**Background**

A builder of paint lines for bumper makers and car body plants needs a floor-mounted six-axis robot arm. It carries a rotary bell atomiser through a spray booth. The lines run three shifts, and a stopped robot stops the line. It is a premium product: uptime and paint finish count for more than price.

**Goals**

- Payload 15 kg at the tool flange; reach 2,800 mm from the waist's axis to the wrist's centre.
- Speeds, each axis moving alone: 160°/s on the three main axes; 375, 430 and 545°/s on the wrist axes.
- Waist travel of at least 280°. Each wrist axis, used alone, turns at least one full turn each way.
- Repeatability of 0.5 mm at the flange.
- Hoses can be changed without opening any electrical space. A failed wrist motor comes out without taking the arm apart.

**Constraints**

- Explosive atmosphere, Zone 1 (IEC 60079 series); robot safety to ISO 10218-1. Solvent and overspray reach every outer surface. Nothing may crater fresh paint.
- Mass at most 600 kg, with the 6 kg applicator.
- Feet within 550 × 550 mm, on four M20 anchors in a 416 mm square.
- Supply: 400 V three-phase, 3.5 kW on average, from a cabinet outside the booth.
- The bought applicator is held by a ring on an M130 × 2 thread. It needs paint, solvent, dump, turbine, shaping, bearing and brake air, two pilot lines, an optical speed signal and an earth. Turbine and shaping air each need 600 Nl/min at 2.5 bar or more, from 6 bar.
- The booth's hose bundle, 30 mm across, can pull on the robot with 200 N.
- 600 robots a year.
- The maker machines and assembles in-house. Its suppliers cover sheet, tube and welded work, forgings, castings, extrusions, plastics, rubber, printed parts, gears, heat treatment, coatings, drives and electronics.

**Design reasoning**

**What the reach costs at each joint**

1. *Load cases.* The payload weighs 15 × 9.81 = 147 N. With the arm stretched level, I estimate 2,760 Nm at the shoulder and 828 Nm at the elbow, to be tested on the first robot. For the wrist I centre the payload 300 mm ahead of the flange. Axis 5 then holds 147 N × 0.375 m × sin 70° = 52 Nm, and axis 4 at most 147 × 0.44 = 65 Nm.

2. *Two equal links, no balancer.* Both links are 1,400 mm, and the shoulder's axis crosses the waist's, so the reach is 2,800 mm. A spring balancer would relieve the shoulder, but it adds mass and outside pivots that collect overspray. The drive can hold the arm without one.

3. *Main drives.* Waist and shoulder share a 5 kW motor, a 76:20 gear pair and a 35.6:1 cycloidal reducer, 135:1 in all. The motor gives 28 Nm × 135 × 0.85 = 3,210 Nm; the reducer limits this to 3,136 Nm, with a 7,840 Nm peak. At 4,000 rpm the joint turns at 177°/s. The elbow has 2.5 kW and 110:1: 9 × 110 × 0.85 = 840 Nm. The reducers' own bearings carry the joints.

4. *A reducer made to order.* A catalogue unit of this torque is about 440 mm across and does not enter the turret's neck, which is 402 mm across. I keep the neck narrow and order a unit 376 mm across. Its rating needs the supplier's confirmation.

**Keeping sparks away from vapour**

5. *Purged rooms instead of flameproof motors.* Six flameproof motors would add weight, four of them beyond the elbow, where only 12 Nm is spare. Instead, all motors sit in connected rooms flushed with clean air and held above booth pressure. Air leaves a nozzle among the wrist motors and flows back to an exhaust at the pedestal. Loss of pressure cuts the drives.

6. *Hollow main joints.* Cables and purge air pass through tubes in the three reducers, 70 mm outside diameter at waist and shoulder and 60 mm at the elbow. Motors in line with the joints would be simpler but would block this path. The purged rooms end at the elbow housing's front bulkhead, and nothing electric but the applicator's earth wire lies beyond it.

**Taking hoses through a turning wrist**

7. *Three-roll wrist.* An ordinary wrist with outside hoses would loop them over wet paint. I use two hollow knuckles of 70° each. The bore is 60 mm, about 54 mm at its throats, for a bundle of 24 mm.

8. *Small hoses, long twist length.* Turbine and shaping air each get two 6 × 4 hoses instead of one thicker hose, because twisting strain grows with diameter. A rubber bush turns the bundle's end with the tool, so the twist spreads over 2.65 m. One axis at 540° gives 540 / 2.65 = 204°/m; the hoses bear 330.

9. *Wrist motors at the elbow.* Three motors with gearboxes weigh 12.5 kg. At the wrist they would add 12.5 × 9.81 × 1.15 m = 141 Nm to the elbow. They stay in the elbow housing and drive through three 20 × 4 steel tubes. Each 750 W motor gives 2.4 × 48.8 × 0.85 = 100 Nm. The bevels lower the ratings to 95 Nm on bend and 40 Nm on tool roll.

10. *Wrist gears.* Spur and bevel gears are case-hardened 16MnCr5. At the 190 Nm roll peak, the spur teeth carry 190 / 0.062 = 3.1 kN on a 12 mm face, about 560 MPa at the pinion's root. Picked shims set each bevel mesh.

**Castings, joints and stops**

11. *Links.* The pedestal is cast iron. The turret, arms, elbow housing and knuckles are A356. The inner arm is a 120 mm deep box with 10 mm walls and eight ribs round its shoulder hub. The outer arm is a 7 mm wall tube: at the elbow's 2,450 Nm peak its rear section sees 2,450,000 / 200,000 mm³ = 12 MPa, and somewhat more where the coupling pockets thin the wall to about 4 mm.

12. *Screws on aluminium.* An M16 at 100 kN on a 30 mm washer presses with 214 MPa, above A356's yield of about 165. A thick washer, 40 mm across, brings this to 98 MPa.

13. *Stops.* Steel posts with rubber buffers limit the main axes. The shoulder and elbow posts have 28 mm necks that bend in a crash, and are then renewed.

**Making 600 a year**

- Large housings: sand-cast round cores and milled. Patterns suit this volume; the walls need draft.
- Covers: two thin castings, two spun caps, laser-cut plates.
- Gears and sleeves: turned, toothed, hardened, bearing seats ground.
- Brackets: laser-cut and bent, or sawn section and tube, welded.
- Hose liners: acetal, turned; the two bent ones moulded.
- Gaskets: FKM, die-cut. Silicone is ruled out.
- Bought: motors, reducers, gearboxes, bearings, couplings, seals, connectors, air fittings, applicator.

**Cables and hoses**

- Each motor has loose PTFE cores and a thin screened encoder cable, tied at mid travel on both sides of each main joint.
- Pedestal, turret, inner arm and elbow housing each have their own earth wire.
- Hoses run from a union bracket on the turret's side, below the inner arm's hub, along the inner arm's far side and through a duct into the outer arm. They have no joint before the applicator's mount.

**Assembly and service**

1. Fit reducers, gear cases and motors in the turret; join it to the pedestal.
2. Anchor the pedestal to a stand that is bolted to the floor and open under the hatch: the robot's weight gives only 536 × 9.81 × 0.244 = 1,283 Nm against the stretched arm's 2,760. Two anchors, 0.452 m from the foot's far edge, hold all of that with 2,760 / 0.452 = 6.1 kN between them, and the shoulder's 7,840 Nm peak with 17.3 kN, which is little for M20. They are loosened only when the robot is folded for lifting. Bolt on the inner arm, then the elbow unit with its motors, outer arm and shafts.
3. Pull in the loom and plug it in with the entry plate drawn out. Close the plate and, from below, the hatch.
4. Plug the wrist onto the shafts, fit the duct, then add the second knuckle and the flange.
5. Close the covers and test for leaks.
6. Lay the hoses; fit mount and applicator; set the encoders at the zero marks.

A wrist motor draws back 23 mm and leaves through the elbow cover's opening.

**Check against the brief**

The model that follows doesn't have six changes yet, and they hold up its release: the waist stop, the purge hose, the elbow's ratio and its stop, the wrist's tooth play and the air hoses.

- Reach: met, 2,800 mm.
- Payload: to be tested. By estimate the elbow has 12 Nm to spare with the load at the flange. With its centre 300 mm ahead, as taken for the wrist, the elbow needs 828 + 44 = 872 Nm against 840. Those 840 allow for friction in lifting. Holding such a tool still takes 872 / 110 = 7.9 of the motor's 9 Nm, and friction helps; lifting it with the arm stretched takes 7.9 / 0.85 = 9.3 Nm, so that is short-time only. The elbow's ratio must rise: its 218°/s leaves room, and the reducer bears 980 Nm.
- Speeds: to be tested under load. Motor speed allows 177°/s at waist and shoulder, 218°/s at the elbow and 614°/s at each wrist axis alone. Lifting the stretched arm at 160°/s takes 2,760 × 2.79 / 0.85 = 9 kW from a 5 kW motor, so it is short-time only. The wrist shafts add their axes' motions, and the sum is limited to 614°/s.
- Waist: met, 320°. Wrist: met, 540° each way alone. The controller must keep the sum of all three within 850°.
- Repeatability: not shown. Tooth play at axis 5 is 0.12/62 + 0.12/52, and 0.0003 from the gearbox, = 0.0045 rad, or 0.3 mm at the flange on reversal, and more at the bell. Axis 4 has 0.12/62 + 0.0003 = 0.0022 rad, or 0.4 mm at 0.17 m. Together they can pass 0.5 mm, so tighter meshes or a one-sided approach must be worked out before release.
- Mass: met, 536 kg with applicator, to be weighed. Feet: met, 488 mm square. Anchors: met, four M20 in a 416 mm square.
- Explosion protection: to be tested and certified. Robot safety: not met, because of the waist stop; the rest is to be tested and certified.
- Solvent and paint finish: to be tested.
- Average power: to be tested. Air pressure: not shown. Friction in 3.7 m of 4 mm bore leaves about 2.9 bar if the normal litre is meant at 20 °C, but 2.1 at 0 °C, both before fittings. The buyer must say which; wider or more hoses have to be worked out.
- 200 N hose pull: to be tested. The bracket's head sees about 170 MPa even if its stay carried nothing; bar, welds and screws are still to be proved.
- Wrist motor change: met in the layout. Hose change: not met, because of the purge air's own hose, which lies among the cables; for the other hoses it is met in the layout. The purge hose must run outside too, from the union bracket to a fitting in the elbow housing's wall; its regulator's place and its loop at the elbow have to be worked out.
- Applicator's connections: met, M130 × 2, eleven hoses, fibre and earth.
- Life on three shifts: not shown; bearings, gears and hoses must be reckoned for the buyer's cycle.
- Cost: not costed.

The waist stop does not withstand a full-speed runaway, and no sum yet shows that its ear bears the drive's peak of 7,840 / 0.219 = 36 kN. Its post, ear and dog must be worked out anew to stop the stretched, loaded arm at full speed, as ISO 10218-1 asks; this may take some of the waist's spare 40°. The shoulder and elbow posts need the same sum.

Open weak spots: the elbow's buffer stands just past its range, and once it is squeezed by 14 mm the wrist can reach the turret; the post or the range must change. The hoses bend tightly at the ends of shoulder and elbow travel and are wear parts; their bend radius there is still to be settled, with longer loops if it is too small.

design.py (build123d, millimetres) builds the pieces and their assembly, and ends with product, the parts list, where each made piece names the folder of its shop programs. Its other words: bodies: what moves as one, the first standing still; joins: how the copies of a body hold; joints: a tree, each at 0 in the pose drawn; flexible: thin and springy; couples: gears, screws, belts and cables; order: each copy with the way it comes from, and how far; show: about six seconds of the product at work; stands: false if it is held, hung or bolted down; mounted: what a wall, door or bench holds; yearly: how many are made in a year; spec: the ratings, loads, sizes and flows of such a product; drives: what moves each axis; tools: tool points with their payload; harnesses: wires and cables with their ends, holds and runs, cut to length; tolerances: datums, sizes and fits that matter, by piece. Part 1 of 5:

FILE: design.py
"""Six-axis painting robot with a hollow offset wrist: 2,800 reach, 15 kg payload."""
import math
from dataclasses import dataclass
from functools import cache

from build123d import *


def sin(angle):
    return math.sin(math.radians(angle))


def cos(angle):
    return math.cos(math.radians(angle))


def tan(angle):
    return math.tan(math.radians(angle))


def polar(radius, angle, x=0, y=0):
    return x + radius * cos(angle), y + radius * sin(angle)


def ring(diameter, count, first=0, x=0, y=0):
    return [polar(diameter / 2, first + 360 * k / count, x, y) for k in range(count)]


def corners(dx, dy, x=0, y=0):
    return [(x + i * dx, y + j * dy) for i, j in ((1, 1), (-1, 1), (-1, -1), (1, -1))]


def across_x(half):
    return half + [(x, -y) for x, y in reversed(half) if y]


def across_y(half):
    return half + [(-x, y) for x, y in reversed(half) if x]


def mirrored(spot):
    """The same spot as the mating face sees it."""
    return spot[0], -spot[1]


def top(z):
    return Plane.XY.offset(z)


def under(z):
    return Plane((0, 0, z), (1, 0, 0), (0, 0, -1))


def around(radius, angle, z):
    return Plane((*polar(radius, angle), z), (0, 0, 1), (*polar(1, angle), 0))


def steps(z, *lengths):
    """A stepped outline as (radius, z), from z onward; each length is (diameter, the z where it ends)."""
    points = []
    for diameter, end in lengths:
        points += [(diameter / 2, z), (diameter / 2, end)]
        z = end
    return points


@dataclass
class Holes:
    """Like holes in one face. thread is the tapped depth, head a counterbore's diameter and depth."""
    face: Plane
    spots: list
    d: float
    depth: float
    through: bool = True
    thread: float = 0
    head: tuple = ()
    countersink: float = 0
    reamed: bool = False

    @property
    def drill(self):
        return THREADS[self.d][1] if self.thread else self.d


def tapped(face, spots, size, thread, depth=0):
    return Holes(face, spots, size, depth or math.ceil(thread + 3 * THREADS[size][0]), False, thread)


def tapped_through(face, spots, size, depth):
    return Holes(face, spots, size, depth, True, depth)


def cleared(face, spots, size, depth, head=()):
    return Holes(face, spots, CLEARANCE[size], depth, head=head)


def reamed(face, spots, size, depth, through=False):
    return Holes(face, spots, size, depth, through, reamed=True)


def zero_mark(face, spot=(0, 0)):
    """One of a pair of dimples that stand opposite each other at an axis' zero."""
    return Holes(face, [spot], *ZERO_MARK, False)


@dataclass
class Round:
    """A turned piece: outside and bore as (radius, z) with z rising; edge is the chamfer on square corners."""
    outside: list
    inside: list = None
    edge: float = 0.5
    groove: tuple = ()  # the diameters of its mouth and floor, and the z of its two sides

    @property
    def contour(self):
        points = self.outside + (self.inside or [(0, self.outside[0][1]), (0, self.outside[-1][1])])[::-1]
        points = [Vector(*p) for p, q in zip(points, points[1:] + points[:1]) if p != q]
        result = []
        for before, corner, after in zip(points[-1:] + points, points, points[1:] + points[:1]):
            come, go = corner - before, after - corner
            size = min(self.edge, 0.4 * come.length, 0.4 * go.length)
            square = corner.X > 0 and come.normalized().cross(go.normalized()).Z > 0.98 and abs(come.X * come.Y * go.X * go.Y) < 1e-6
            result += [corner - come.normalized() * size, corner + go.normalized() * size] if square else [corner]
        return [(p.X, p.Y) for p in result]


@dataclass(frozen=True)
class Drive:
    """A main joint. z runs from the reducer's output face toward the motor, x from the axis toward the motor."""
    carrier: float
    body: float
    flange: float
    flange_from: float
    flange_to: float
    length: float
    case_screws: tuple  # size, count, circle
    carrier_screws: tuple
    lid_screws: tuple  # size, circle, angles
    tube: float
    teeth: int
    ratio: float

    @property
    def offset(self):
        return MAIN_MODULE * (self.teeth + MAIN_PINION_TEETH) / 2

    @property
    def case_spots(self):
        return ring(self.case_screws[2], self.case_screws[1])

    @property
    def carrier_spots(self):
        return ring(self.carrier_screws[2], self.carrier_screws[1])

    @property
    def dowel_spots(self):
        return ring(self.lid_screws[1], 2, CASE_DOWEL_ANGLE)

    @property
    def case_dowel(self):
        return polar(self.case_screws[2] / 2, 180 / self.case_screws[1])

    @property
    def carrier_dowel(self):
        return polar(self.carrier_screws[2] / 2, 90 - 180 / self.carrier_screws[1])

    @property
    def ring_bore(self):
        return self.carrier + 2

    @property
    def lid_spots(self):
        return [polar(self.lid_screws[1] / 2, a) for a in self.lid_screws[2]]


@dataclass(frozen=True)
class Motor:
    """A servo motor. z runs from its flange face to its rear."""
    side: float
    pilot: float
    circle: float
    screw: int
    flange: float
    stator_end: float
    brake_end: float
    length: float
    shaft: float
    shaft_length: float
    mouth: float  # where the two sockets open, toward the rear
    plug: float

    @property
    def ring_bore(self):
        return self.pilot + 4

    @property
    def sockets(self):
        return [(-self.plug / 2 - 2, self.side / 2 + self.plug / 2 + 2), (self.plug / 2 + 2, self.side / 2 + self.plug / 2 + 2)]


@dataclass(frozen=True)
class Angle:
    """A bracket bent from sheet, on a radius of its thickness: the foot lies along x, and the leg stands along z."""
    width: float
    thick: float
    foot: float
    height: float


@dataclass(frozen=True)
class Bevel:
    """A straight bevel gear with its cone's tip at the origin."""
    teeth: int
    width: float

    @property
    def cone(self):
        return BEVEL_MODULE * self.teeth / 2 / sin(BEVEL_CONE)

    @property
    def toe(self):
        return 1 - self.width / self.cone

    def point(self, height, share=1.0):
        """(radius, z) at this height over the pitch cone, at that share of the cone's length."""
        return (share * (self.cone * sin(BEVEL_CONE) + height * cos(BEVEL_CONE)),
                share * (self.cone * cos(BEVEL_CONE) - height * sin(BEVEL_CONE)))

    def half_gap(self, height):
        """Half the width of a tooth gap at the heel, at this height over the pitch cone."""
        curve = self.cone * tan(BEVEL_CONE) * sin(PRESSURE_ANGLE)
        middle = math.pi * BEVEL_MODULE / 4 + WRIST_BACKLASH / 2 + curve * cos(PRESSURE_ANGLE)
        return middle - math.sqrt(curve ** 2 - (height + curve * sin(PRESSURE_ANGLE)) ** 2)


# ---- Standards: ISO 261 and ISO 228 threads (pitch, tap drill), ISO 273 clearance holes, screw heads (diameter, height, key)
G1_8, G1_4 = 9.728, 13.157
THREADS = {3: (0.5, 2.5), 4: (0.7, 3.3), 5: (0.8, 4.2), 6: (1, 5), 8: (1.25, 6.8), 10: (1.5, 8.5), 12: (1.75, 10.2),
           16: (2, 14), 20: (2.5, 17.5), G1_8: (0.907, 8.8), G1_4: (1.337, 11.8)}
CLEARANCE = {3: 3.4, 4: 4.5, 5: 5.5, 6: 6.6, 8: 9, 10: 11, 12: 13.5, 16: 17.5, 20: 22}
CAP_HEADS = {3: (5.5, 3, 2.5), 4: (7, 4, 3), 5: (8.5, 5, 4), 6: (10, 6, 5), 8: (13, 8, 6), 10: (16, 10, 8),
             12: (18, 12, 10), 16: (24, 16, 14), 20: (30, 20, 17)}
BUTTON_HEADS = {5: (9.5, 2.75, 3), 6: (10.5, 3.3, 4), 8: (14, 4.4, 5)}
DRAFT = 1.2
PRESS, BEARING_GRIP, THIN_GRIP = 0.06, 0.02, 0.01
PLAY, PILOT_PLAY, DOWEL_POSITION = 0.04, 0.16, 0.03
GASKET, GASKET_SEATED = 2, 1.6
PRESSURE_ANGLE = 20
BACKLASH = 0.12  # off each gear of a pair
LEAD, RING_LEAD = (0.5, 45), (1, 20)  # lead-ins of seats, and of bores that an O-ring enters: width, angle to the axis
BROKEN_EDGE = 0.4
ZERO_MARK = (2, 1.5)
JOINT_DOWEL, DOWEL_HOLE = (8, 20), 11  # a pilot centres each side of a reducer, and one dowel sets its angle
SPOT_FACE = 2
EARTH_STUD, EARTH_HOLE, EARTH_BOSS = (5, 12), (5, 12, 14), 18  # each stud takes one lug, and two diameters of thread

# ---- Axes
SHOULDER_HEIGHT = 795
INNER_ARM = 1400
OUTER_ARM = 1400
OUTER_ARM_Y, OUTER_ARM_Z = 15, 7
WRIST_ANGLE = 70
WRIST_OFFSET = 132
WAIST_POSE, SHOULDER_POSE, ELBOW_POSE = 11, 30.5, 10.5

# ---- Main drives
MAIN_MODULE, MAIN_PINION_TEETH = 2.5, 20
LARGE = Drive(270, 330, 376, 35, 75, 108, (12, 16, 353), (16, 12, 220), (8, 304, (42, 72, 180, 215, 250, 285, 318)), 70, 76, 35.6)
SMALL = Drive(170, 200, 250, 46, 66, 73, (8, 16, 228), (12, 8, 136), (6, 187, (60, 108, 156, 204, 252, 300)), 60, 60, 36.75)
LARGE_MOTOR = Motor(150, 110, 165, 10, 14, 162, 210, 250, 24, 34, 130, 28)
ELBOW_MOTOR = Motor(110, 95, 130, 8, 12, 108, 142, 168, 24, 34, 45, 21)
WRIST_MOTOR = Motor(80, 70, 90, 5, 8, 78, 104, 122, 16, 22, 76, 21)
CASE_FROM = 8
GEAR_FROM, GEAR_WEB, GEAR_TO = 16, 25.5, 32  # heights over the reducer's back
LID_FLANGE, LID_ROOM, LID_HEIGHT, LID_WALL = 11, 34, 50, 6
PINION_ROOM, PINION_FLOOR = 58, 14.5
MAIN_KEY = (8, 15, 15.3)  # DIN 6885: width, top of key and of keyway from the axis
PINION = Round(steps(15.5, (55, 32.5), (42, 44)), steps(15.5, (24, 44)))
PINION_SET_SCREW = tapped_through(around(21, 0, 38.5), [(0, 0)], 5, 7)
TUBE_SEAL = (20, 10)  # over the tube's diameter, width
TUBE_FLANGE = 6
O_RING, O_RING_GROOVE = 3, (2.4, 4)
FACE_RING, FACE_GROOVE = 2, (1.5, 3)  # cord; depth and width, for 25% squeeze
CASE_DOWEL, CASE_DOWEL_ANGLE, CASE_NOTCH = (6, 16), 88, 6.02  # each gear case takes one dowel in a hole, and the other in a notch that leaves their distance free
WASHERS = {10: (20, 10.5, 2), 16: (30, 17, 3)}  # ISO 7089
THICK_WASHERS = {12: (30, 13, 6), 16: (40, 17, 6)}  # DIN 7349
WAIST_FACE, WAIST_MOTOR_ANGLE = 258, -33
SHOULDER_MOTOR_ANGLE = 35
ELBOW_MOTOR_ANGLE = 42  # below the outer arm's line, so that each wrist motor draws back out of its gearbox

# ---- Stops of the three main axes: a ductile post, pressed into a bored socket, that bends in a crash and is then renewed
# Those of shoulder and elbow stand in aluminium: their necks give way at 1,300 Nm, when the thick shanks press on their sockets with 100 MPa.
# The waist's hangs from an ear on the turret's neck, opposite the pedestal's dog at the axis' zero. Once its buffer is squeezed by 6, the ear bears on the dog.
STOP_HEIGHT, WAIST_BUFFER, WAIST_STOP_HEAD = 59, (60, 36, 45), (42, 3)
STOP_NECK, STOP_SHANK, STOP_FLARE, BUFFER_STRETCH = 28, 56, 2, 1
STOP_BUFFER, BUFFER_SEAT = (WAIST_BUFFER[0], STOP_NECK - BUFFER_STRETCH, 49), WAIST_BUFFER[0] + 4
STOP_SOCKET, STOP_BOSS, STOP_VENT = 48, (100, 54), 10
STOP_POST = Round([*steps(-STOP_SOCKET, (STOP_SHANK + PRESS, -STOP_FLARE)), (STOP_NECK / 2 + STOP_FLARE, -STOP_FLARE), *steps(0, (STOP_NECK, STOP_HEIGHT))], edge=1)
DOG_ANGLE, DOG_RADIUS, DOG, DOG_FROM, DOG_TOP = -45, 219, (28, 72, 5), 210, 348
DOG_STEP, DOG_BEVEL = 296, 11  # over the step the dog narrows toward the neck, which leaves the buffer its stroke before the ear's root lands
DOG_WEB = 34  # ties the dog to the reducer's boss under the neck
EAR_ANGLE, EAR_RADIUS, EAR, EAR_THICK, EAR_SEAT = DOG_ANGLE + 180, 234, 48, 20, 302
WAIST_STOP = Plane((*polar(EAR_RADIUS, EAR_ANGLE), EAR_SEAT), (1, 0, 0), (0, 0, -1))
WAIST_STOP_POST = Round(steps(-EAR_THICK, (STOP_NECK + PRESS, 0), (WAIST_BUFFER[1] + PRESS, WAIST_BUFFER[2]), (WAIST_STOP_HEAD[0], WAIST_BUFFER[2] + WAIST_STOP_HEAD[1])), edge=1)
ELBOW_STOP_RADIUS, STOP_SKIRT = 665, 144  # the turret's boss runs out into its wall
FAR_SEAT = 128  # y of the machined seats that face the inner arm

# ---- Pedestal
FOOT, FOOT_HEIGHT, FOOT_CORNER, FOOT_EDGE = 244, 28, 12, 1.5
FOOT_RELIEF, RELIEF_X, RELIEF_Y = 22, (-116, 88), 125
PEDESTAL_TOP = 250
PEDESTAL_ROWS = [  # height, half outline
    (FOOT_RELIEF, [(-240, -177), (-208, -177), (-141, -244), (141, -244), (244, -141)]),
    (85, [(-240, -175), (-207, -175), (-140, -242), (140, -242), (242, -140)]),
    (PEDESTAL_TOP, [(-240, -171), (-206, -171), (-177, -200), (118, -200), (200, -118)])]
PEDESTAL_ROOM = [
    (36, [(-226, -164), (-202, -164), (-135, -231), (135, -231), (231, -135)]),
    (85, [(-226, -163), (-202, -163), (-135, -230), (135, -230), (230, -135)]),
    (230, [(-226, -160), (-201, -160), (-168, -193), (115, -193), (193, -115)])]
PEDESTAL_REAR, PEDESTAL_FLOOR, PEDESTAL_CEILING = PEDESTAL_ROWS[0][1][0][0], PEDESTAL_ROOM[0][0], PEDESTAL_ROOM[-1][0]
PEDESTAL_BOSS, PEDESTAL_BOSS_TOP, CARRIER_SEAT = 366, 272, 6
HATCH, HATCH_PLATE, HATCH_THICK, HATCH_FACE = 256, 296, 4, 24
HATCH_SPOTS = ring(278, 8, 22.5)
ANCHOR, ANCHOR_WASHER = 208, (37, 21, 3)
ANCHOR_LENGTH, JACK_LENGTH = 55, 40  # the jacking screws stand on the floor, and can lift the foot by 12
ENTRY_FACE = Plane((PEDESTAL_REAR, 0, 138), (0, -1, 0), (-1, 0, 0))
ENTRY_PLATE, ENTRY_THICK, ENTRY_WINDOW = (336, 210, 10), 12, (290, 160, 15)
ENTRY_SPOTS = corners(156, 93) + corners(52, 93) + across_y([(156, 0)])
POINTER, POINTER_THREAD, POINTER_LEGS, POINTER_RISE, POINTER_BEND = 12, 16, (24, 42, 70), (28, 2), 24
PEDESTAL_HOLES = {
    "anchors": cleared(top(FOOT_HEIGHT), corners(ANCHOR, ANCHOR), 20, FOOT_HEIGHT),
    "jacks": tapped_through(top(FOOT_HEIGHT), corners(181, 225), 12, FOOT_HEIGHT),
    "carrier": cleared(under(PEDESTAL_CEILING), LARGE.carrier_spots, 16, WAIST_FACE - PEDESTAL_CEILING, (WASHERS[16][0] + 2, SPOT_FACE)),
    "dowel": reamed(top(WAIST_FACE), [LARGE.carrier_dowel], JOINT_DOWEL[0], DOWEL_HOLE),
    "mark": zero_mark(around(PEDESTAL_BOSS / 2 - 0.5, 90, PEDESTAL_BOSS_TOP - 6)),
    "hatch": tapped_through(under(HATCH_FACE), HATCH_SPOTS, 6, PEDESTAL_FLOOR - HATCH_FACE),
    "bracket": tapped(under(PEDESTAL_CEILING), [(-70, -44), (-54, -44)], 6, 12),
    "earth": tapped(under(PEDESTAL_CEILING), [(-40, 66)], *EARTH_HOLE),
    "pointer": tapped_through(around(DOG_RADIUS + DOG[0] / 2 - 1.5, DOG_ANGLE, 287), [(0, 22)], POINTER, DOG[0] - 3),
    "entry": tapped(ENTRY_FACE, ENTRY_SPOTS, 6, 18)}

# ---- Entry plate and what it carries
SOCKET_BODY, SOCKET_BACK, SOCKET_CUTOUT, SOCKET_HOLES = (43, 143, 30), 16, (36, 112, 4), (16, 65)  # size 24B bulkhead housing
POWER_AT, SIGNAL_AT = (117, 0), (62, 0)
# The cabinet's two cables pass the plate unbroken, in split transit frames, and are plugged in within the purged room, where a carrier holds the sockets.
# Their inserts pass the cut-outs. A hood 60 high and its gland of 25 find 90 of room before each socket.
TRANSIT_MODULE, TRANSIT_CORE, TRANSIT_SPOTS = (30, 34, 1), 24, across_x([(0, 36), (0, 0)])
SOCKET_CARRIER, SOCKET_CARRIER_AT, SOCKET_CARRIER_THICK = (116, 150, 8), (83, 0), 4
CARRIER_POST, CARRIER_POST_SPOTS = (5, 8, 120, 8, 10), across_x([(32, 56), (89.5, 56)])  # thread, across flats, length, stud, tapped depth
SOCKET_SPOTS = corners(*SOCKET_HOLES, *POWER_AT) + corners(*SOCKET_HOLES, *SIGNAL_AT)
SOCKET_THREADS = tapped_through(top(SOCKET_CARRIER_THICK), SOCKET_SPOTS, 4, SOCKET_CARRIER_THICK)
BOARD_AT, BOARD, BOARD_THICK, STANDOFF = (-30, 28), (110, 80, 3), 1.6, (3, 5.5, 8, 6, 6)
BOARD_SPOTS = corners(50, 35)
BATTERY_AT, BATTERY, BATTERY_LID, BATTERY_STUD = (-5, -48), (62, 36, 30), 6, (12, 16)
BATTERY_SPOTS = across_y([(37, 0)])
FLOW_SWITCH_AT, REGULATOR_AT, PRESSURE_SWITCH_AT, SWITCH_SOCKET_AT = (-125, -20), (-118, 24), (-84, -60), (-126, -62)
EARTH_AT, EARTH_LUG, EARTH_WASHER = (28, -22), 1, (10, 5.3, 0.8)
ENTRY_HOLES = {
    "rim": cleared(top(ENTRY_THICK), ENTRY_SPOTS, 6, ENTRY_THICK),
    "transits": tapped_through(top(ENTRY_THICK), SOCKET_SPOTS, 4, ENTRY_THICK),
    "ports": tapped_through(top(ENTRY_THICK), [FLOW_SWITCH_AT, REGULATOR_AT, PRESSURE_SWITCH_AT, SWITCH_SOCKET_AT], G1_4, ENTRY_THICK),
    "board": tapped(under(0), [(BOARD_AT[0] + x, -BOARD_AT[1] - y) for x, y in BOARD_SPOTS], 3, 7),
    "battery": tapped(top(ENTRY_THICK), [(BATTERY_AT[0] + x, BATTERY_AT[1]) for x, _ in BATTERY_SPOTS], 4, 7.5, 9),
    "battery stud": Holes(top(ENTRY_THICK), [BATTERY_AT], BATTERY_STUD[0] + 0.5, ENTRY_THICK),
    "carrier": tapped(under(0), CARRIER_POST_SPOTS, 5, 8.5, 10),
    "earth": tapped_through(top(ENTRY_THICK), [EARTH_AT], 5, ENTRY_THICK)}

# ---- Turret and shoulder cover
TURRET_HALF, TURRET_RING, TURRET_BLEND = 224, 238, 300
TURRET_FRONT, TURRET_BACK, TURRET_UNDER = -289, 130, 358
TURRET_CORNER = 80
TURRET_WALL, TURRET_FRONT_WALL, TURRET_FLOOR = 12, 22, 374
NECK, NECK_UNDER = 402, 278
DRUM, DRUM_FACE = 404, 35
DRUM_WEB = 70  # joins the drum to the wall, and feeds it in the mould
EAR_CUTTER = 20  # the mould's ramp behind the ear is milled away, so that the dog reaches the buffer from both sides
EAR_CUT = [(round(x, 1), round(y, 1)) for x, y in (
    *[polar((NECK + EAR_CUTTER) / 2 + 1, EAR_ANGLE - back) for back in (28, 19)],
    *[polar((EAR + EAR_CUTTER) / 2 - 0.5, EAR_ANGLE - 90, *polar(out, EAR_ANGLE)) for out in (NECK / 2 + 8.5, EAR_RADIUS + EAR / 2)],
    polar(NECK / 2 + EAR_CUTTER, EAR_ANGLE - 13))]
RIM_SLOPE, RIM_LIP = 27, 18
RIM = Plane((0, -286, 426), (1, 0, 0), (0, -cos(RIM_SLOPE), sin(RIM_SLOPE)))
COVER_FOOT = [(0, 23), (42, 23), (79, 23), (105, 25), (138, 37), (165, 78), (186, 150), (197, 260), (202, 380), (196, 478), (170, 556), (124, 610), (64, 641), (0, 651)]
COVER_CROWN = [(15, 42), (114, 155), (215, 224), (339, 238), (459, 190), (570, 118), (665, 50)]
COVER_WALL, COVER_FLANGE, COVER_EDGE, COVER_BLEND, COVER_DRAFT = 6, 7, 18, 3, 3
COVER_SPOTS = across_y([(68, 11), (181, 78), (209, 212), (218, 354), (208, 500), (146, 614), (52, 660)])
VALVE_AT, VALVE_RECESS, PLUG_AT = (96, 394), (46, 7), (-39, 389)
BAR_SEAT, BAR_SPOTS = Plane((-TURRET_HALF, 0, 551), (0, 0, 1), (-1, 0, 0)), [(0, -130), (0, 100)]
STAY_FOOT = Plane((-TURRET_HALF, 98, 722), (0, 0, 1), (-1, 0, 0))
BRACKET_FOOT, BRACKET_FOOT_AT, BRACKET_FOOT_THICK, BRACKET_FOOT_SPOTS = (54, 72, 8), (0, -13), 4, [(0, -35)]
STAY_SEAT, STAY_PAD = (BRACKET_FOOT[0] + 2, BRACKET_FOOT[1] + 2, BRACKET_FOOT[2] + 1), (70, 96, 10)
WAIST = Plane((0, 0, WAIST_FACE), (*polar(1, WAIST_MOTOR_ANGLE), 0), (0, 0, 1))
ARM_FACE = 135
SHOULDER_SEAT, ELBOW_SEAT = 5, 35  # depth of the carriers' seats in the inner arm
SHOULDER = Plane((0, ARM_FACE + SHOULDER_SEAT, SHOULDER_HEIGHT), (-sin(SHOULDER_MOTOR_ANGLE), 0, -cos(SHOULDER_MOTOR_ANGLE)), (0, -1, 0))
SHOULDER_STOP = Plane((0, FAR_SEAT, SHOULDER_HEIGHT - 304), (0, 0, 1), (0, 1, 0))
SHELF_FOOT = Plane((0, FAR_SEAT, 412), (0, 0, 1), (0, 1, 0))  # of the union bracket
SHELF_SEAT, SHELF_SEAT_AT, SHELF_SPOTS = (46, 146, 6), (26, 0), across_x([(28, -38), (28, 0)])
TURRET_EARTH_AT, TURRET_EARTH_PAD = (-160, -200), TURRET_FLOOR + 6
# The rigger's fork pockets or sling brackets are screwed to a seat on each side of the turret. For that the robot is folded, the inner arm 5 degrees back
# from upright and the elbow shut, which brings its centre of mass between the seats.
LIFT_SEATS = [Plane((side * TURRET_HALF, 14, 449), (0, side, 0), (side, 0, 0)) for side in (-1, 1)]
LIFT_PAD, LIFT_WALL = (80, 80, 10), 26
TURRET_HOLES = {
    "waist": tapped(Plane(WAIST.location * under(LARGE.flange_to).location), LARGE.case_spots, 12, 28),
    "shoulder": tapped_through(Plane(SHOULDER.location * under(LARGE.flange_to).location), LARGE.case_spots, 12, 30),
    **{name + " dowel": reamed(joint.offset(LARGE.flange_to).reverse(), [mirrored(LARGE.case_dowel)], JOINT_DOWEL[0], DOWEL_HOLE)
       for name, joint in (("waist", WAIST), ("shoulder", SHOULDER))},
    "waist mark": zero_mark(around(NECK / 2, 90, NECK_UNDER + 6)),
    "shoulder mark": zero_mark(Plane.YZ.offset(TURRET_RING), (TURRET_BACK - 12, SHOULDER_HEIGHT)),
    "shelf": tapped(SHELF_FOOT, SHELF_SPOTS, 8, 16),
    "cover": tapped(RIM, COVER_SPOTS, 6, 13, 15),
    "valve": tapped_through(Plane.XZ.offset(-TURRET_FRONT - VALVE_RECESS[1]), [VALVE_AT], G1_4, 17),
    "plug": tapped_through(Plane.XZ.offset(-TURRET_FRONT - 3), [PLUG_AT], G1_4, 21),
    "bar": tapped_through(BAR_SEAT, BAR_SPOTS, 8, TURRET_WALL),
    "stay": tapped_through(STAY_FOOT, BRACKET_FOOT_SPOTS, 8, TURRET_WALL),
    "equipment": tapped(Plane((-230, 0, 0), (0, -1, 0), (-1, 0, 0)), [(8, 730)], 6, 6, 8),
    **{name + " lifting seat": tapped(face, corners(25, 25), 10, 18, 21) for name, face in zip(("rear", "front"), LIFT_SEATS)},
    "earth": tapped(top(TURRET_EARTH_PAD), [TURRET_EARTH_AT], *EARTH_HOLE),
    "bracket": tapped(top(TURRET_FLOOR), [(-74, -222), (-74, -206)], 6, 10, 11.5)}

# ---- Hose bracket: an angle along the turret's back, a head that rises from its end, and a stay. All keep out of the inner arm's plane.
BAR_SECTION, BAR_LENGTH = (50, 40, 4), 283
BAR = Plane((-TURRET_HALF, -160, 574), (-1, 0, 0), (0, 1, 0)).offset(BAR_LENGTH).reverse()  # z runs from the head toward the free end
BAR_HOLES = cleared(Plane(BAR.location.inverse() * BAR_SEAT.offset(BAR_SECTION[2]).location), BAR_SPOTS, 8, BAR_SECTION[2])
HEAD_TOP, HEAD_LEDGE, HEAD_FROM, HEAD_RISE = 630, Angle(74, 5, 54, 76), 72, 23
HEAD_TAIL, HEAD_STEP, HEAD_CORNER = 72, 16, 6  # the clamp's end
HEAD = Plane((-TURRET_HALF - HEAD_FROM - HEAD_LEDGE.width / 2, BAR.origin.Y + HEAD_LEDGE.thick, HEAD_TOP), (0, -1, 0), (0, 0, -1))
PIPE_CLAMP, PIPE_CLAMP_HALF, PIPE_CLAMP_BORE, PIPE_CLAMP_COVER = (30, 59, 3), 21, 30, 3  # DIN 3015-1, group 4, for the booth's hose bundle
PIPE_CLAMP_HOLES = tapped_through(Plane((HEAD_LEDGE.thick, (HEAD_LEDGE.width + HEAD_TAIL) / 2, (HEAD_LEDGE.height + HEAD_STEP) / 2), (0, 0, 1), (1, 0, 0)),
                                  across_x([(0, 20)]), 6, HEAD_LEDGE.thick)
STAY, STAY_WALL, STAY_RISE = 36, 2, 41
STAY_LENGTH = (STAY_FOOT.origin.Z - HEAD_TOP) / sin(STAY_RISE)
STAY_PLACE = Plane(STAY_FOOT.offset(BRACKET_FOOT_THICK).origin, (sin(STAY_RISE), 0, -cos(STAY_RISE)), (-cos(STAY_RISE), 0, -sin(STAY_RISE)))

# ---- Inner arm
ARM_THICK, ARM_WALL, ARM_EDGE = 120, 10, 25
ARM_HUB, ARM_ROOT, ARM_TIP, ARM_BLEND = 243, 154, 131, 220
ARM_PAD = ARM_THICK + 3
ARM_LIP = 104
SHOULDER_WALL, ELBOW_WALL = 30, 53
SHOULDER_OPENING, SHOULDER_CAP, SHOULDER_CAP_SPOTS = 266, 314, ring(296, 8, 22.5)
ELBOW_OPENING, ELBOW_CAP, ELBOW_CAP_SPOTS = 172, 216, ring(200, 6, 30)
CAP_THICK, CAP_HEIGHT, CAP_BEND = 3, 28, 6
WINDOW_X, WINDOW, WINDOW_COVER, WINDOW_COVER_THICK = (430, 990), (240, 110, 40), (280, 150, 60), 4
WINDOW_SPOTS, WINDOW_BOSS = corners(55, 65) + across_y([(130, 0)]), 14
ARM_BRACKET_X, ARM_BRACKET_PAD, ARM_BRACKET_Y = (470, 905), 20, 40
ARM_EARTH_AT = (525, -25)
ARM_BRACKET_FOOT, ARM_HOSE_PADS = (36, 34, 6), [(225, 25), (710, 0), (1190, 0)]  # a tie and two eyes
ARM_RIB, ARM_RIB_FROM, ARM_RIB_ANGLES = 12, 136, (34, 90, 135, 165)
STRIKE_RIB, STRIKE_RIB_SPOTS = (16, 60, 5), across_x([(755, 140)])  # behind the places that the elbow's buffer meets
ARM_BOSS, ARM_BOSS_SKIRT = LARGE.carrier + 30, 420  # the carrier's boss runs out into the wall
ARM_HOLES = {
    "earth": tapped(top(ARM_BRACKET_PAD), [ARM_EARTH_AT], *EARTH_HOLE),
    "shoulder": cleared(top(SHOULDER_WALL), LARGE.carrier_spots, 16, SHOULDER_WALL - SHOULDER_SEAT, (THICK_WASHERS[16][0] + 2, SPOT_FACE)),
    "elbow": cleared(top(ELBOW_WALL), [(INNER_ARM + x, y) for x, y in SMALL.carrier_spots], 12, ELBOW_WALL - ELBOW_SEAT, (THICK_WASHERS[12][0] + 2, SPOT_FACE)),
    "shoulder dowel": reamed(under(SHOULDER_SEAT), [LARGE.carrier_dowel], JOINT_DOWEL[0], DOWEL_HOLE),
    "elbow dowel": reamed(under(ELBOW_SEAT).shift_origin((INNER_ARM, 0, ELBOW_SEAT)), [SMALL.carrier_dowel], JOINT_DOWEL[0], DOWEL_HOLE),
    "shoulder mark": zero_mark(around(ARM_HUB - 1, 90, ARM_EDGE + 5)),
    "elbow mark": zero_mark(around(INNER_ARM + ARM_TIP - 1, 0, ARM_EDGE + 5)),
    "hose tie": tapped(top(ARM_PAD), [(x + along, y + 4) for x, y in ARM_HOSE_PADS[:1] for along in (-8, 8)], 6, 12),
    "hose guides": tapped(top(ARM_PAD), [(x, y + side) for x, y in ARM_HOSE_PADS[1:] for side in (-8, 8)], 6, 12),
    "shoulder cap": tapped(top(ARM_PAD), SHOULDER_CAP_SPOTS, 6, 13, 15),
    "elbow cap": tapped(top(ARM_PAD), [(INNER_ARM + x, y) for x, y in ELBOW_CAP_SPOTS], 6, 13, 15),
    "windows": tapped(top(ARM_PAD), [(at + x, y) for at in WINDOW_X for x, y in WINDOW_SPOTS], 6, 13, 15),
    "brackets": tapped(top(ARM_BRACKET_PAD), [(at + x, ARM_BRACKET_Y) for at in ARM_BRACKET_X for x in (-8, 8)], 6, 12)}

# ---- Elbow housing and cover
HOUSING_CENTRE, HOUSING_HALF, HOUSING_KNEE, HOUSING_FRONT, HOUSING_NOSE = -25, 168, 200, 340, 119
HOUSING_BACK, HOUSING_WALL, HOUSING_LIP = 130, 8, 16
BULKHEAD, GEARBOX_SEAT, HOUSING_DRUM, HOUSING_DRUM_FACE = 323, 328, 272, 88
ELBOW_RIM_SLOPE = 15
ELBOW_RIM = Plane((0, 4, 0), (cos(ELBOW_RIM_SLOPE), -sin(ELBOW_RIM_SLOPE), 0), (-sin(ELBOW_RIM_SLOPE), -cos(ELBOW_RIM_SLOPE), 0))
HOOD_ROWS = [(-30, -30, 145, 202, 370, 84), (190, 28, 128, 200, 370, 66)]  # height, centre, half, knee, front, nose
HOOD_CROWN = [(-200, 191), (252, 70), (360, -20)]
HOOD_EDGE, HOOD_KNEE = 16, 50
LIP_SCALLOP, LIP_SCALLOP_AT = 40, (78, -121)  # lets the elbow motor's lowest screw pass
HOOD_SPOTS = across_x([(-184, 0), (-108, 134), (45, 155), (200, 153), (340, 66)])
HOUSING_LUGS = [(36, 44, 22, 11), (192, 36, 14, 7)]  # x, width, y of the near end, height
ELBOW = Plane((0, ARM_FACE + ELBOW_SEAT, 0), (cos(ELBOW_MOTOR_ANGLE), 0, -sin(ELBOW_MOTOR_ANGLE)), (0, -1, 0))
NOSE = Plane((HOUSING_FRONT, OUTER_ARM_Y, OUTER_ARM_Z), (0, 0, -1), (1, 0, 0))

# ---- Wrist drives
SPUR_MODULE, SPUR_TEETH, SPUR_PINION_TEETH = 1.5, 83, 17
SHAFT_ANGLES = (225, 135, 315)  # axes 4, 5, 6
SHAFT_SPOTS = [polar(SPUR_MODULE * (SPUR_TEETH + SPUR_PINION_TEETH) / 2, a) for a in SHAFT_ANGLES]
POCKET_SPOTS = [(x, -y) for x, y in SHAFT_SPOTS]  # the same, seen from behind
GEARBOX, GEARBOX_LENGTH, GEARBOX_PILOT, GEARBOX_CIRCLE, GEARBOX_REACH, GEARBOX_RATIO = 60, 48, 40, 52, 42, 10
SHAFT, SHAFT_KEY, WRIST_MOTOR_KEY = 14, (5, 9, 9.3), (5, 10, 10.3)  # DIN 6885
SHAFT_TUBE, SHAFT_TUBE_WALL, SHAFT_GAP = 20, 4, 2
TUBE_KEY, TUBE_KEY_DEPTHS = (6, 4, 20), (2.5, 1.6)  # DIN 6885-3: width, height, length; depth in tube and hub
TUBE_KEY_ANGLE = 60  # the hub's keyway runs out between two jaws
COUPLING, COUPLING_HUB, COUPLING_GAP, JAW, SPIDER = 40, 25, 16, (20, 13, 36), 12  # jaw: bore, height, angle
HUB_SLIT, CLAMP_AT = 1.5, [(-14, COUPLING_HUB / 2)]
CLAMP_HOLE = cleared(Plane.XZ.offset(COUPLING / 2), CLAMP_AT, 5, COUPLING / 2, (9.5, COUPLING / 2 - 4))
CLAMP_THREAD = tapped_through(Plane.XZ.offset(-HUB_SLIT / 2), CLAMP_AT, 5, 16)
NOZZLE_LENGTH, NOZZLE_STUD = 24, 12
NOZZLE = Round(steps(-NOZZLE_LENGTH, (18, 0), (G1_8, NOZZLE_STUD)), groove=(G1_8, 8.2, 0, 2.5))
NOZZLE_HOLES = [tapped(under(-NOZZLE_LENGTH), [(0, 0)], G1_8, 9, 20), Holes(around(9, 0, -9), [(0, 0)], 6, 18)]
FLANGE_SPOTS, FLANGE_DOWELS, PURGE_AT = corners(88, 78), across_y([(62, 90)]), (50, 60)
HOUSING_HOLES = {
    "reducer": tapped_through(Plane(ELBOW.location * under(SMALL.flange_to).location), SMALL.case_spots, 8, 16),
    "reducer dowel": reamed(ELBOW.offset(SMALL.flange_to).reverse(), [mirrored(SMALL.case_dowel)], JOINT_DOWEL[0], DOWEL_HOLE),
    "mark": zero_mark(Plane((0, HOUSING_BACK, ARM_TIP + 6), (1, 0, 0), (0, 1, 0))),
    "cover": tapped(ELBOW_RIM, HOOD_SPOTS, 5, 10, 12),
    "gearboxes": cleared(NOSE, [p for s in SHAFT_SPOTS for p in ring(GEARBOX_CIRCLE, 4, 0, *s)], 5, 12, (9.5, 5.5)),
    "purge": tapped_through(NOSE, [PURGE_AT], G1_8, HOUSING_FRONT - BULKHEAD),
    "arm": tapped_through(NOSE, FLANGE_SPOTS, 10, 22),
    "earth": tapped(Plane.XZ.offset(-HOUSING_DRUM_FACE), [polar(116, 172)], *EARTH_HOLE),
    "dowels": reamed(NOSE, FLANGE_DOWELS, 6, 9)}

# ---- Wrist, measured along each axis from where it meets the next
BEVEL_MODULE, BEVEL_CONE = 2, 90 - WRIST_ANGLE / 2
WRIST_BACKLASH = 0.06  # off each gear: a pair bears 0.16 of radial error from the quench, its press fits and its centres
MESH_SHIM = 0.5  # one to each bevel pair, picked at assembly
TIP, ROOT = BEVEL_MODULE, -1.25 * BEVEL_MODULE
INNER_BEVEL, OUTER_BEVEL = Bevel(41, 7), Bevel(52, 8)
BEND_POSE = 3.5 * 360 / OUTER_BEVEL.teeth
TOOL_POSE = 3 * 360 / INNER_BEVEL.teeth - BEND_POSE
KNUCKLE, KNUCKLE_BEND, KNUCKLE_FACE = 134, 70, 54
KNUCKLE_CORE, KNUCKLE_ROOM, GEAR_ROOM_FROM = 106, 110, 28
BEARING_FROM, BEARING_WIDTH, IDLER_BEARING_FROM = 48, 8, 35
SLEEVE_BEARING, WRIST_BEARING, ROLL_BEARING, PINION_BEARING, NEEDLE_BEARING = (70, 86, 8), (100, 116, 8), (140, 156, 8), (15, 28, 7), (10, 14, 10)
TAIL_BEARING, TAIL_SEAL, TAIL_END = (65, 85, 10), (65, 80, 8), 180
WRIST_BORE, SLEEVE_BORE, LINER_FROM = 60, 64, 36
LINER_THROAT, LINER_THROAT_WALL, ELBOW_LINER_END, LINER_SHOULDER = (66, 55), 2, 30, 25.5  # the throat is an ellipse in the mitre
LINER_SPIGOT, LINER_TRACK, LINER_TIP = 62, 63.5, LINER_FROM - 0.5
LINER_SPRUE, LINER_FLANK = 3.5, Plane((0, (LINER_THROAT[1] + LINER_THROAT_WALL) / 2, 0), z_dir=(0, 1, 0))  # its stub stays, in the grease
LINER_COLLAR = Round([*steps(LINER_SHOULDER, (LINER_TRACK, LINER_TIP - 2)), (LINER_TRACK / 2 - 0.7, LINER_TIP)],
                     steps(LINER_SHOULDER, (LINER_SPIGOT, ELBOW_LINER_END), (WRIST_BORE, LINER_TIP)), 0.2)
LINER_RING, GLIDE_RING = (64, 1.5), (64.6, LINER_TRACK, 2.1)  # the O-ring lies still in its gear, squeezed by 20%, and the glide ring runs on the collar
LINER_GROOVE, SNAP_GROOVE, SNAP_RING = (SLEEVE_BORE, 67, 30.5, 32.7), (WRIST_BEARING[0], 98, 56, 57.3), (107, 98, 1.2)
INNER_SEAT, OUTER_SEAT, HUB_SEAT, TRACK, SPIGOT = 69, 94, 98, 105, 112
HUB_FLANGE_FROM, HUB_FLANGE_TO, SPIGOT_END, NUT_THREAD, NUT_SLOT = 66, 71, 89, (95, 1.5), (6, 1.5)
SECOND_FACE, SECOND_FLOOR, OUTER_BEVEL_END = WRIST_OFFSET - HUB_FLANGE_TO, WRIST_OFFSET - SPIGOT_END - 0.5, WRIST_OFFSET - IDLER_BEARING_FROM
WRIST_JOURNAL, SLEEVE_JOURNAL, TAIL_JOURNAL = [size[0] + THIN_GRIP for size in (WRIST_BEARING, SLEEVE_BEARING, TAIL_BEARING)]  # k5
ROLL_JOURNAL, PINION_JOURNAL = ROLL_BEARING[0] + BEARING_GRIP, PINION_BEARING[0] + 0.011  # m5
SLEEVE_SEAT, SLEEVE_RELIEF = SLEEVE_BEARING[1] - THIN_GRIP / 2, SLEEVE_BEARING[0] - 0.4  # K6
ROLL_SEAT, WRIST_SEAT, TAIL_SEAT, PINION_SEAT, NEEDLE_SEAT = [size[1] - BEARING_GRIP for size in (ROLL_BEARING, WRIST_BEARING, TAIL_BEARING, PINION_BEARING, NEEDLE_BEARING)]
RETAINER_NIP, LINER_GRIP = 0.25, 0.2
LOW_KEY, LOW_KEY_DEPTHS = (5, 3, 10), (1.9, 1.2)  # DIN 6885-3: width, height, length; depth in shaft and hub
SPUR_FACES = [(92, 104), (110, 122), (138, 150)]  # axes 4, 5, 6
KEYSEATS = {name: around(seat / 2 - LOW_KEY_DEPTHS[0], 0, z) for name, seat, z in (
    ("Bend sleeve", OUTER_SEAT, 116), ("Tool sleeve", INNER_SEAT, 142), ("Outer bevel", HUB_SEAT, 71), ("Idler sleeve", INNER_SEAT, WRIST_OFFSET - 42.5))}
SPUR_TIP, SPUR_PINION_TIP = SPUR_MODULE * (SPUR_TEETH + 2), SPUR_MODULE * (SPUR_PINION_TEETH + 2)
RETAINER_CIRCLE, RETAINER_FIRST = 124, 22.5
RETAINER_SPOTS, ROLL_GEAR_SPOTS, ROLL_RETAINER_SPOTS = ring(RETAINER_CIRCLE, 8, RETAINER_FIRST), ring(108, 8), ring(168, 8, 22.5)
SIDE_SCREW_ANGLES, SIDE_SCREW_AT, HUB_DOWEL, SMALL_DOWEL = range(60, 301, 48), HUB_FLANGE_TO + 12, [polar(61.5, 66)], (5, 12)
COLLAR_FRONT, COLLAR_BACK, PLATE_BACK, PLATE_HUB = 64, 160, 172, (92, 198)
COLLAR_SPOTS, COLLAR_DOWELS, SCALLOP, SCALLOP_FLOOR = ring(195, 8, 22.5), ring(195, 2), 13, 122
NEEDLE_FROM, PINION_POCKET, PINION_END, SHIM = 80, 31, 204, (16, 10.1, 0.5)
FLANGE_BACK, FLANGE_FACE, MOUNT_FACE, MOUNT_THREAD = BEARING_FROM + BEARING_WIDTH, 75, 95, (130, 2)
FLANGE_PILOT, BEVEL_SPOTS, BEVEL_DOWEL = 70, ring(90, 6, 15), [polar(45, 50)]
# Each hose with its outer diameter. None is over 6, so that all bear the wrist's twist: turbine and shaping air each come through two,
# which bring 300 Nl/min apiece and keep 3 of their 6 bar.
RING_LINES = ("paint", "solvent", "dump", "turbine air A", "shaping air A", "bearing air", "brake air", "turbine air B", "shaping air B")
PILOTS, WETTED = ("trigger pilot", "flush pilot"), RING_LINES[:3]
HOSES = dict.fromkeys(RING_LINES, 6) | dict.fromkeys(PILOTS, 4)
CHANNELS, PORT_RINGS, PORT_RECESS = {6: 4, 4: 2.5}, {6: (5, 1.5), 4: (3, 1.5)}, 1.2
TOOL_SPOTS, TOOL_DOWEL, PORTS = ring(96, 6, 30), [(48, 0)], dict(zip(HOSES, ring(48, len(RING_LINES)) + across_x([(0, 9.5)])))
FIBRE, FIBRE_PASSAGE, FIBRE_AT, EARTH_POST_AT = 2.2, 2.5, (-6.5, 0), (6.5, 0)  # the fibre reads the bell's speed off a mark on the turbine's shaft
# The bundle is gripped by a split clamp that lies in a pocket of the mount, so that neither pull nor twist reaches the fittings and the earth post.
HOSE_CLAMP, HOSE_CLAMP_BAR, HOSE_CLAMP_FLARE, HOSE_CLAMP_PLAY = 71, 16, 1.5, 0.4
HOSE_CLAMP_BORE = 22.5  # the halves close face to face, and then squeeze the bundle of 24 by 6%
HOSE_CLAMP_BACK = Plane((0, HOSE_CLAMP_BAR, HOSE_CLAMP_BAR / 2), (1, 0, 0), (0, 1, 0))
HOSE_CLAMP_HOLES = [cleared(HOSE_CLAMP_BACK, [(19, 0)], 4, HOSE_CLAMP_BAR, (8, 8)), tapped_through(HOSE_CLAMP_BACK, [(-19, 0)], 4, HOSE_CLAMP_BAR)]
HOSE_CLAMP_POCKET = (HOSE_CLAMP + HOSE_CLAMP_PLAY, 2 * HOSE_CLAMP_BAR + HOSE_CLAMP_PLAY, 5)
DUCT, DUCT_WALL, DUCT_CAP = 40, 2, 46
INNER_TIPS, OUTER_TIPS = [[bevel.point(TIP, bevel.toe), bevel.point(TIP)] for bevel in (INNER_BEVEL, OUTER_BEVEL)]
INNER_TOE, OUTER_TOE, SHIMMED = INNER_TIPS[0][1], OUTER_TIPS[0][1], BEARING_FROM - MESH_SHIM
INNER_HEAD, OUTER_HEAD = [*INNER_TIPS, INNER_BEVEL.point(-1)], [*OUTER_TIPS, OUTER_BEVEL.point(0)]
INNER_BEVEL_BLANK = Round(INNER_HEAD + steps(31, (80, 46), (77, BEARING_FROM)),
                          steps(INNER_TOE, (SLEEVE_BORE, LINER_FROM), (INNER_SEAT, BEARING_FROM)), 0.3, LINER_GROOVE)
# The tool sleeve turns by the sum of the three wrist angles, just as the bundle's end in the flange does. A rubber bush in the sleeve takes the bundle round with it:
# in the knuckles the hoses only bend, and all their twist lies in the long free run behind the wrist.
HOSE_BUSH, HOSE_BUSH_SEAT = (SLEEVE_BORE + 1, 23, 24), 126
LINER_ENDS = {"long": HOSE_BUSH_SEAT - HOSE_BUSH[2], "idler": 80, "flange": FLANGE_FACE - 3}
TOOL_SLEEVE = Round(INNER_HEAD + steps(31, (80, 46), (77, SHIMMED), (SLEEVE_JOURNAL, 56), (SLEEVE_RELIEF, 122), (SLEEVE_JOURNAL, 130),
                                       (INNER_SEAT + PRESS, SPUR_FACES[2][1]), (68, COLLAR_BACK), (TAIL_JOURNAL, TAIL_END - 1)),
                    steps(INNER_TOE, (SLEEVE_BORE, HOSE_BUSH_SEAT), (WRIST_BORE, TAIL_END - 1)), 0.3, LINER_GROOVE)
IDLER_END = WRIST_OFFSET - LINER_FROM - 0.2
IDLER_SLEEVE = Round(INNER_HEAD + steps(31, (80, 34), (77, IDLER_BEARING_FROM), (SLEEVE_JOURNAL, IDLER_BEARING_FROM + BEARING_WIDTH),
                                        (SLEEVE_RELIEF, WRIST_OFFSET - 56), (SLEEVE_JOURNAL, WRIST_OFFSET - BEARING_FROM), (INNER_SEAT + PRESS, IDLER_END)),
                     steps(INNER_TOE, (SLEEVE_BORE, LINER_ENDS["idler"]), (WRIST_BORE, IDLER_END)), 0.3, LINER_GROOVE)

TOOL_BEVEL = Round([*INNER_TIPS, (INNER_TIPS[1][0], 44), *steps(44, (TRACK, SHIMMED), (WRIST_JOURNAL, FLANGE_BACK - RETAINER_NIP), (FLANGE_PILOT - PLAY, 60))],
                   steps(INNER_TOE, (SLEEVE_BORE, 60)), 0.3, LINER_GROOVE)
BEND_SLEEVE = Round([*OUTER_HEAD, (52, BEARING_FROM), *steps(BEARING_FROM, (WRIST_JOURNAL, 59.5), (97, 110), (OUTER_SEAT + PRESS, 122), (93, 130))],
                    steps(OUTER_TOE, (87, 47), (SLEEVE_SEAT, 56), (81, 122), (SLEEVE_SEAT, 130)), 0.3, SNAP_GROOVE)
OUTER_BEVEL_BLANK = Round([*OUTER_HEAD, (52, SHIMMED), *steps(SHIMMED, (WRIST_JOURNAL, 55.5), (HUB_SEAT + PRESS, 78), (NUT_THREAD[0], OUTER_BEVEL_END))],
                          steps(OUTER_TOE, (87, 47), (SLEEVE_SEAT, 56), (81, OUTER_BEVEL_END - BEARING_WIDTH), (SLEEVE_SEAT, OUTER_BEVEL_END)),
                          0.3, (NUT_THREAD[0], 92.6, 78, SPIGOT_END - 1))
BEND_HUB = Round(steps(56, (TRACK, HUB_FLANGE_FROM), (KNUCKLE, HUB_FLANGE_TO), (SPIGOT - PLAY / 2, SPIGOT_END)), steps(56, (HUB_SEAT, SPIGOT_END)), 0.3)
RING_NUT = Round(steps(SPIGOT_END, (106, OUTER_BEVEL_END - 0.5)), steps(SPIGOT_END, (NUT_THREAD[0], OUTER_BEVEL_END - 0.5)), 0.3)
MESH_SHIMS = {"Large": (104, WRIST_BEARING[0] + 0.2, MESH_SHIM), "Small": (77, SLEEVE_BEARING[0] + 0.2, MESH_SHIM)}
RETAINER = Round(steps(KNUCKLE_FACE + RETAINER_NIP, (KNUCKLE, 65)), steps(KNUCKLE_FACE + RETAINER_NIP, (116, 56), (111, 61), (115, 65)), 0.3)
ROLL_HUB_END = COLLAR_FRONT + ROLL_BEARING[2] - RETAINER_NIP  # short of the bearing's face, so that the clamp ring presses on the inner ring
ROLL_HUB = Round(steps(KNUCKLE_FACE, (145, 64), (ROLL_JOURNAL, ROLL_HUB_END)), steps(KNUCKLE_FACE, (116, 56), (110, 60), (99, 70), (116, ROLL_HUB_END)), 0.3)
ROLL_CLAMP = Round(steps(72, (145, 75)), steps(72, (116.5, 75)), 0.3)
ROLL_RETAINER = Round(steps(55, (182, COLLAR_FRONT - 2 * RETAINER_NIP), (155.5, COLLAR_FRONT)), steps(55, (157, 60), (151, COLLAR_FRONT)), 0.2)
ROLL_GEAR = Round(steps(70, (116 - PLAY, SPUR_FACES[0][0]), (SPUR_TIP, SPUR_FACES[0][1])), steps(70, (99, SPUR_FACES[0][1])), 0.3)
BEND_GEAR = Round(steps(SPUR_FACES[1][0], (SPUR_TIP, SPUR_FACES[1][1])), steps(SPUR_FACES[1][0], (OUTER_SEAT, SPUR_FACES[1][1])), 0.3)
TOOL_GEAR = Round(steps(130, (75, 131), (80, SPUR_FACES[2][0]), (SPUR_TIP, SPUR_FACES[2][1])), steps(130, (INNER_SEAT, SPUR_FACES[2][1])), 0.3)
TOOL_FLANGE = Round(steps(FLANGE_BACK, (TRACK, 66), (SPIGOT, FLANGE_FACE)),
                    steps(FLANGE_BACK, (FLANGE_PILOT, 60.5), (SLEEVE_BORE + 2 * LINER_GRIP, FLANGE_FACE - 3), (80, FLANGE_FACE)), 0.3)
MOUNT_BACK = FLANGE_FACE - 2.5
MOUNT_CUP, CUP_BORE, CUP_FLOOR, PORT_FACE = 78, 66, 160, 178  # the hoses fan out to their fittings in a cup that reaches into the applicator
MOUNT = Round(steps(MOUNT_BACK, (80 - PLAY, FLANGE_FACE), (SPIGOT, 81), (MOUNT_THREAD[0], MOUNT_FACE), (MOUNT_CUP - PILOT_PLAY, PORT_FACE)), edge=1.5)
LINERS = {name: Round(steps(LINER_FROM, (SLEEVE_BORE + LINER_GRIP, end)), steps(LINER_FROM, (WRIST_BORE, end)), 0.6) for name, end in LINER_ENDS.items()}
COLLAR = Round([(95, COLLAR_FRONT), (109, COLLAR_BACK)], steps(COLLAR_FRONT, (ROLL_SEAT, 72), (151, 76.5), (133, 81), (130, COLLAR_BACK)), 1)
BEARING_PLATE = Round([(109, COLLAR_BACK), (106, PLATE_BACK), *steps(PLATE_BACK, PLATE_HUB)],
                      steps(COLLAR_BACK, (TAIL_SEAT, COLLAR_BACK + TAIL_BEARING[2] + 0.5), (TAIL_SEAL[1], TAIL_END), (DUCT_CAP + 0.5, PLATE_HUB[1])), 1)
WRIST_PINIONS = [Round(steps(NEEDLE_FROM + 1, (10, 90.6), *[(18, start - 1)][:start > 100], (SPUR_PINION_TIP, end + 1), (18, COLLAR_BACK),
                             (PINION_JOURNAL, PLATE_BACK + SHAFT_GAP), (SHAFT - PLAY, PINION_END))) for start, end in SPUR_FACES]
KEY_AT, KEY_LENGTH = 189, 20
WRIST_HOLES = {
    "retainer": cleared(top(65), RETAINER_SPOTS, 3, 11, (6, 3.5)),
    "retainer mark": zero_mark(around(KNUCKLE / 2, 90, 61)),
    "roll hub": cleared(top(ROLL_HUB_END), RETAINER_SPOTS, 4, ROLL_HUB_END - KNUCKLE_FACE),
    "roll hub gear": tapped(top(70), ROLL_GEAR_SPOTS, 4, 7.5, 9),
    "roll clamp": cleared(top(75), RETAINER_SPOTS, 4, 3),
    "roll gear": cleared(top(SPUR_FACES[0][1]), ROLL_GEAR_SPOTS, 4, 34),
    "roll retainer": cleared(under(55), ROLL_RETAINER_SPOTS, 4, 9, (8, 4.5)),
    "collar front": tapped(under(COLLAR_FRONT), ROLL_RETAINER_SPOTS, 4, 10),
    "collar": cleared(top(COLLAR_BACK), COLLAR_SPOTS, 6, COLLAR_BACK - SCALLOP_FLOOR),
    "collar dowels": reamed(top(COLLAR_BACK), COLLAR_DOWELS, 6, 9),
    "collar grease": Holes(around(109, -90, 0), [(148, 0), (92, 0)], 6, 45, False, 24, (16, 12)),  # nipple, vent
    "collar mark": zero_mark(around(96, -90, 70)),
    "plate": cleared(under(COLLAR_BACK), COLLAR_SPOTS, 6, PLATE_BACK - COLLAR_BACK),
    "plate dowels": reamed(under(COLLAR_BACK), COLLAR_DOWELS, 6, PLATE_BACK - COLLAR_BACK, True),
    "hub access": Holes(top(HUB_FLANGE_TO), ring(RETAINER_CIRCLE, 8, RETAINER_FIRST - BEND_POSE), 6, HUB_FLANGE_TO - HUB_FLANGE_FROM),
    "hub dowel": reamed(top(HUB_FLANGE_TO), HUB_DOWEL, SMALL_DOWEL[0], HUB_FLANGE_TO - HUB_FLANGE_FROM, True),
    "hub mark": zero_mark(around(KNUCKLE / 2, 90 - RETAINER_FIRST, (HUB_FLANGE_FROM + HUB_FLANGE_TO) / 2)),
    "bevel": tapped(top(FLANGE_BACK - RETAINER_NIP), BEVEL_SPOTS, 4, 8.5, 10),
    "bevel dowel": reamed(top(FLANGE_BACK - RETAINER_NIP), BEVEL_DOWEL, SMALL_DOWEL[0], 7),
    "flange": tapped(top(FLANGE_FACE), TOOL_SPOTS, 6, 10),
    "flange dowel": reamed(top(FLANGE_FACE), TOOL_DOWEL, 6, 9),
    "flange screws": cleared(top(FLANGE_FACE), BEVEL_SPOTS, 4, FLANGE_FACE - FLANGE_BACK, (8, 6)),
    "flange back": reamed(under(FLANGE_BACK), [(x, -y) for x, y in BEVEL_DOWEL], SMALL_DOWEL[0], 7),
    "flange mark": zero_mark(around(SPIGOT / 2, -90, 70)),
    "mount": cleared(top(MOUNT_FACE), TOOL_SPOTS, 6, MOUNT_FACE - FLANGE_FACE, (11, 8)),
    "mount dowel": reamed(top(MOUNT_FACE), TOOL_DOWEL, 6, MOUNT_FACE - FLANGE_FACE, True),
    "posts": tapped(under(CUP_FLOOR), [EARTH_POST_AT, FIBRE_AT, *map(PORTS.get, PILOTS)], 5, 9),
    "fibre": Holes(top(PORT_FACE), [FIBRE_AT], FIBRE_PASSAGE, 8, False),
    "ports": tapped(under(CUP_FLOOR), list(map(PORTS.get, RING_LINES)), G1_8, 9)}
PASSAGES = [Holes(top(PORT_FACE), [at for line, at in PORTS.items() if HOSES[line] == size], CHANNELS[size], 8, False, head=(inner + 2 * cord, PORT_RECESS))
            for size, (inner, cord) in PORT_RINGS.items()]
KNUCKLE_IN, KNUCKLE_OUT = under(-KNUCKLE_FACE), Plane(Rot(0, WRIST_ANGLE, 0) * Pos(0, 0, KNUCKLE_FACE))
KNUCKLE_LEGS = [face.offset(-KNUCKLE_FACE) for face in (KNUCKLE_IN, KNUCKLE_OUT)]
KNUCKLE_MIDDLE = Rot(0, WRIST_ANGLE / 2, 0) * Pos(KNUCKLE_BEND / cos(WRIST_ANGLE / 2) - KNUCKLE_BEND, 0)
GREASE_ANGLES = (50, 130)  # nipple, vent: round the middle section from the inside of the bend
FIRST_GREASE_HOLES, SECOND_GREASE_HOLES = [[Holes(Plane(KNUCKLE_MIDDLE * around(KNUCKLE / 2 + 1, side * a, 0).location), [(0, 0)], 6, 16, True, 16, (16, 5))
                                            for a in GREASE_ANGLES] for side in (1, -1)]
KNUCKLE_MARK = zero_mark(around(KNUCKLE / 2, 90, 3 - KNUCKLE_FACE))
KNUCKLE_RETAINER_HOLES = tapped(KNUCKLE_OUT, RETAINER_SPOTS, 3, 7.5, 8.5)
KNUCKLE_HUB_HOLES = tapped(KNUCKLE_IN, RETAINER_SPOTS, 4, 10.2, 11.5)
KNUCKLE_DOWEL_HOLES = reamed(under(-SECOND_FACE), [(-x, y) for x, y in HUB_DOWEL], SMALL_DOWEL[0], 8)
KNUCKLE_SIDE_HOLES = [Holes(around(KNUCKLE / 2, a, SIDE_SCREW_AT - WRIST_OFFSET), [(0, 0)], 5.5, 12, countersink=11.8) for a in SIDE_SCREW_ANGLES]
HUB_SIDE_HOLES = [tapped_through(around(SPIGOT / 2, a + 180, SIDE_SCREW_AT), [(0, 0)], 5, 7.5) for a in SIDE_SCREW_ANGLES]

# ---- Outer arm
TUBE_LENGTH = OUTER_ARM - HOUSING_FRONT - PLATE_BACK
TUBE_REAR, TUBE_FRONT, TUBE_WALL = 201, 210, 7
TUBE_FLANGE_SIZE, TUBE_FLANGE_THICK = (208, 202, 18), 16
TUBE_SCREW_SEAT, TUBE_SEAT_CUTTER = TUBE_FLANGE_THICK - SPOT_FACE, 90
TUBE_SEAT_SPOTS = corners(FLANGE_SPOTS[0][0] + 25.5, FLANGE_SPOTS[0][1] + 22.5)
TUBE_MOUTH, TUBE_MOUTH_DEPTH, COUPLING_ROOM = 180, 22, (COUPLING + 3, 90)
BLISTER_ANGLE, BLISTER_ROWS = 45, [(TUBE_LENGTH - 105, 96, 50), (TUBE_LENGTH - 50, 125, 80), (TUBE_LENGTH, 116, 80)]  # z, height, width
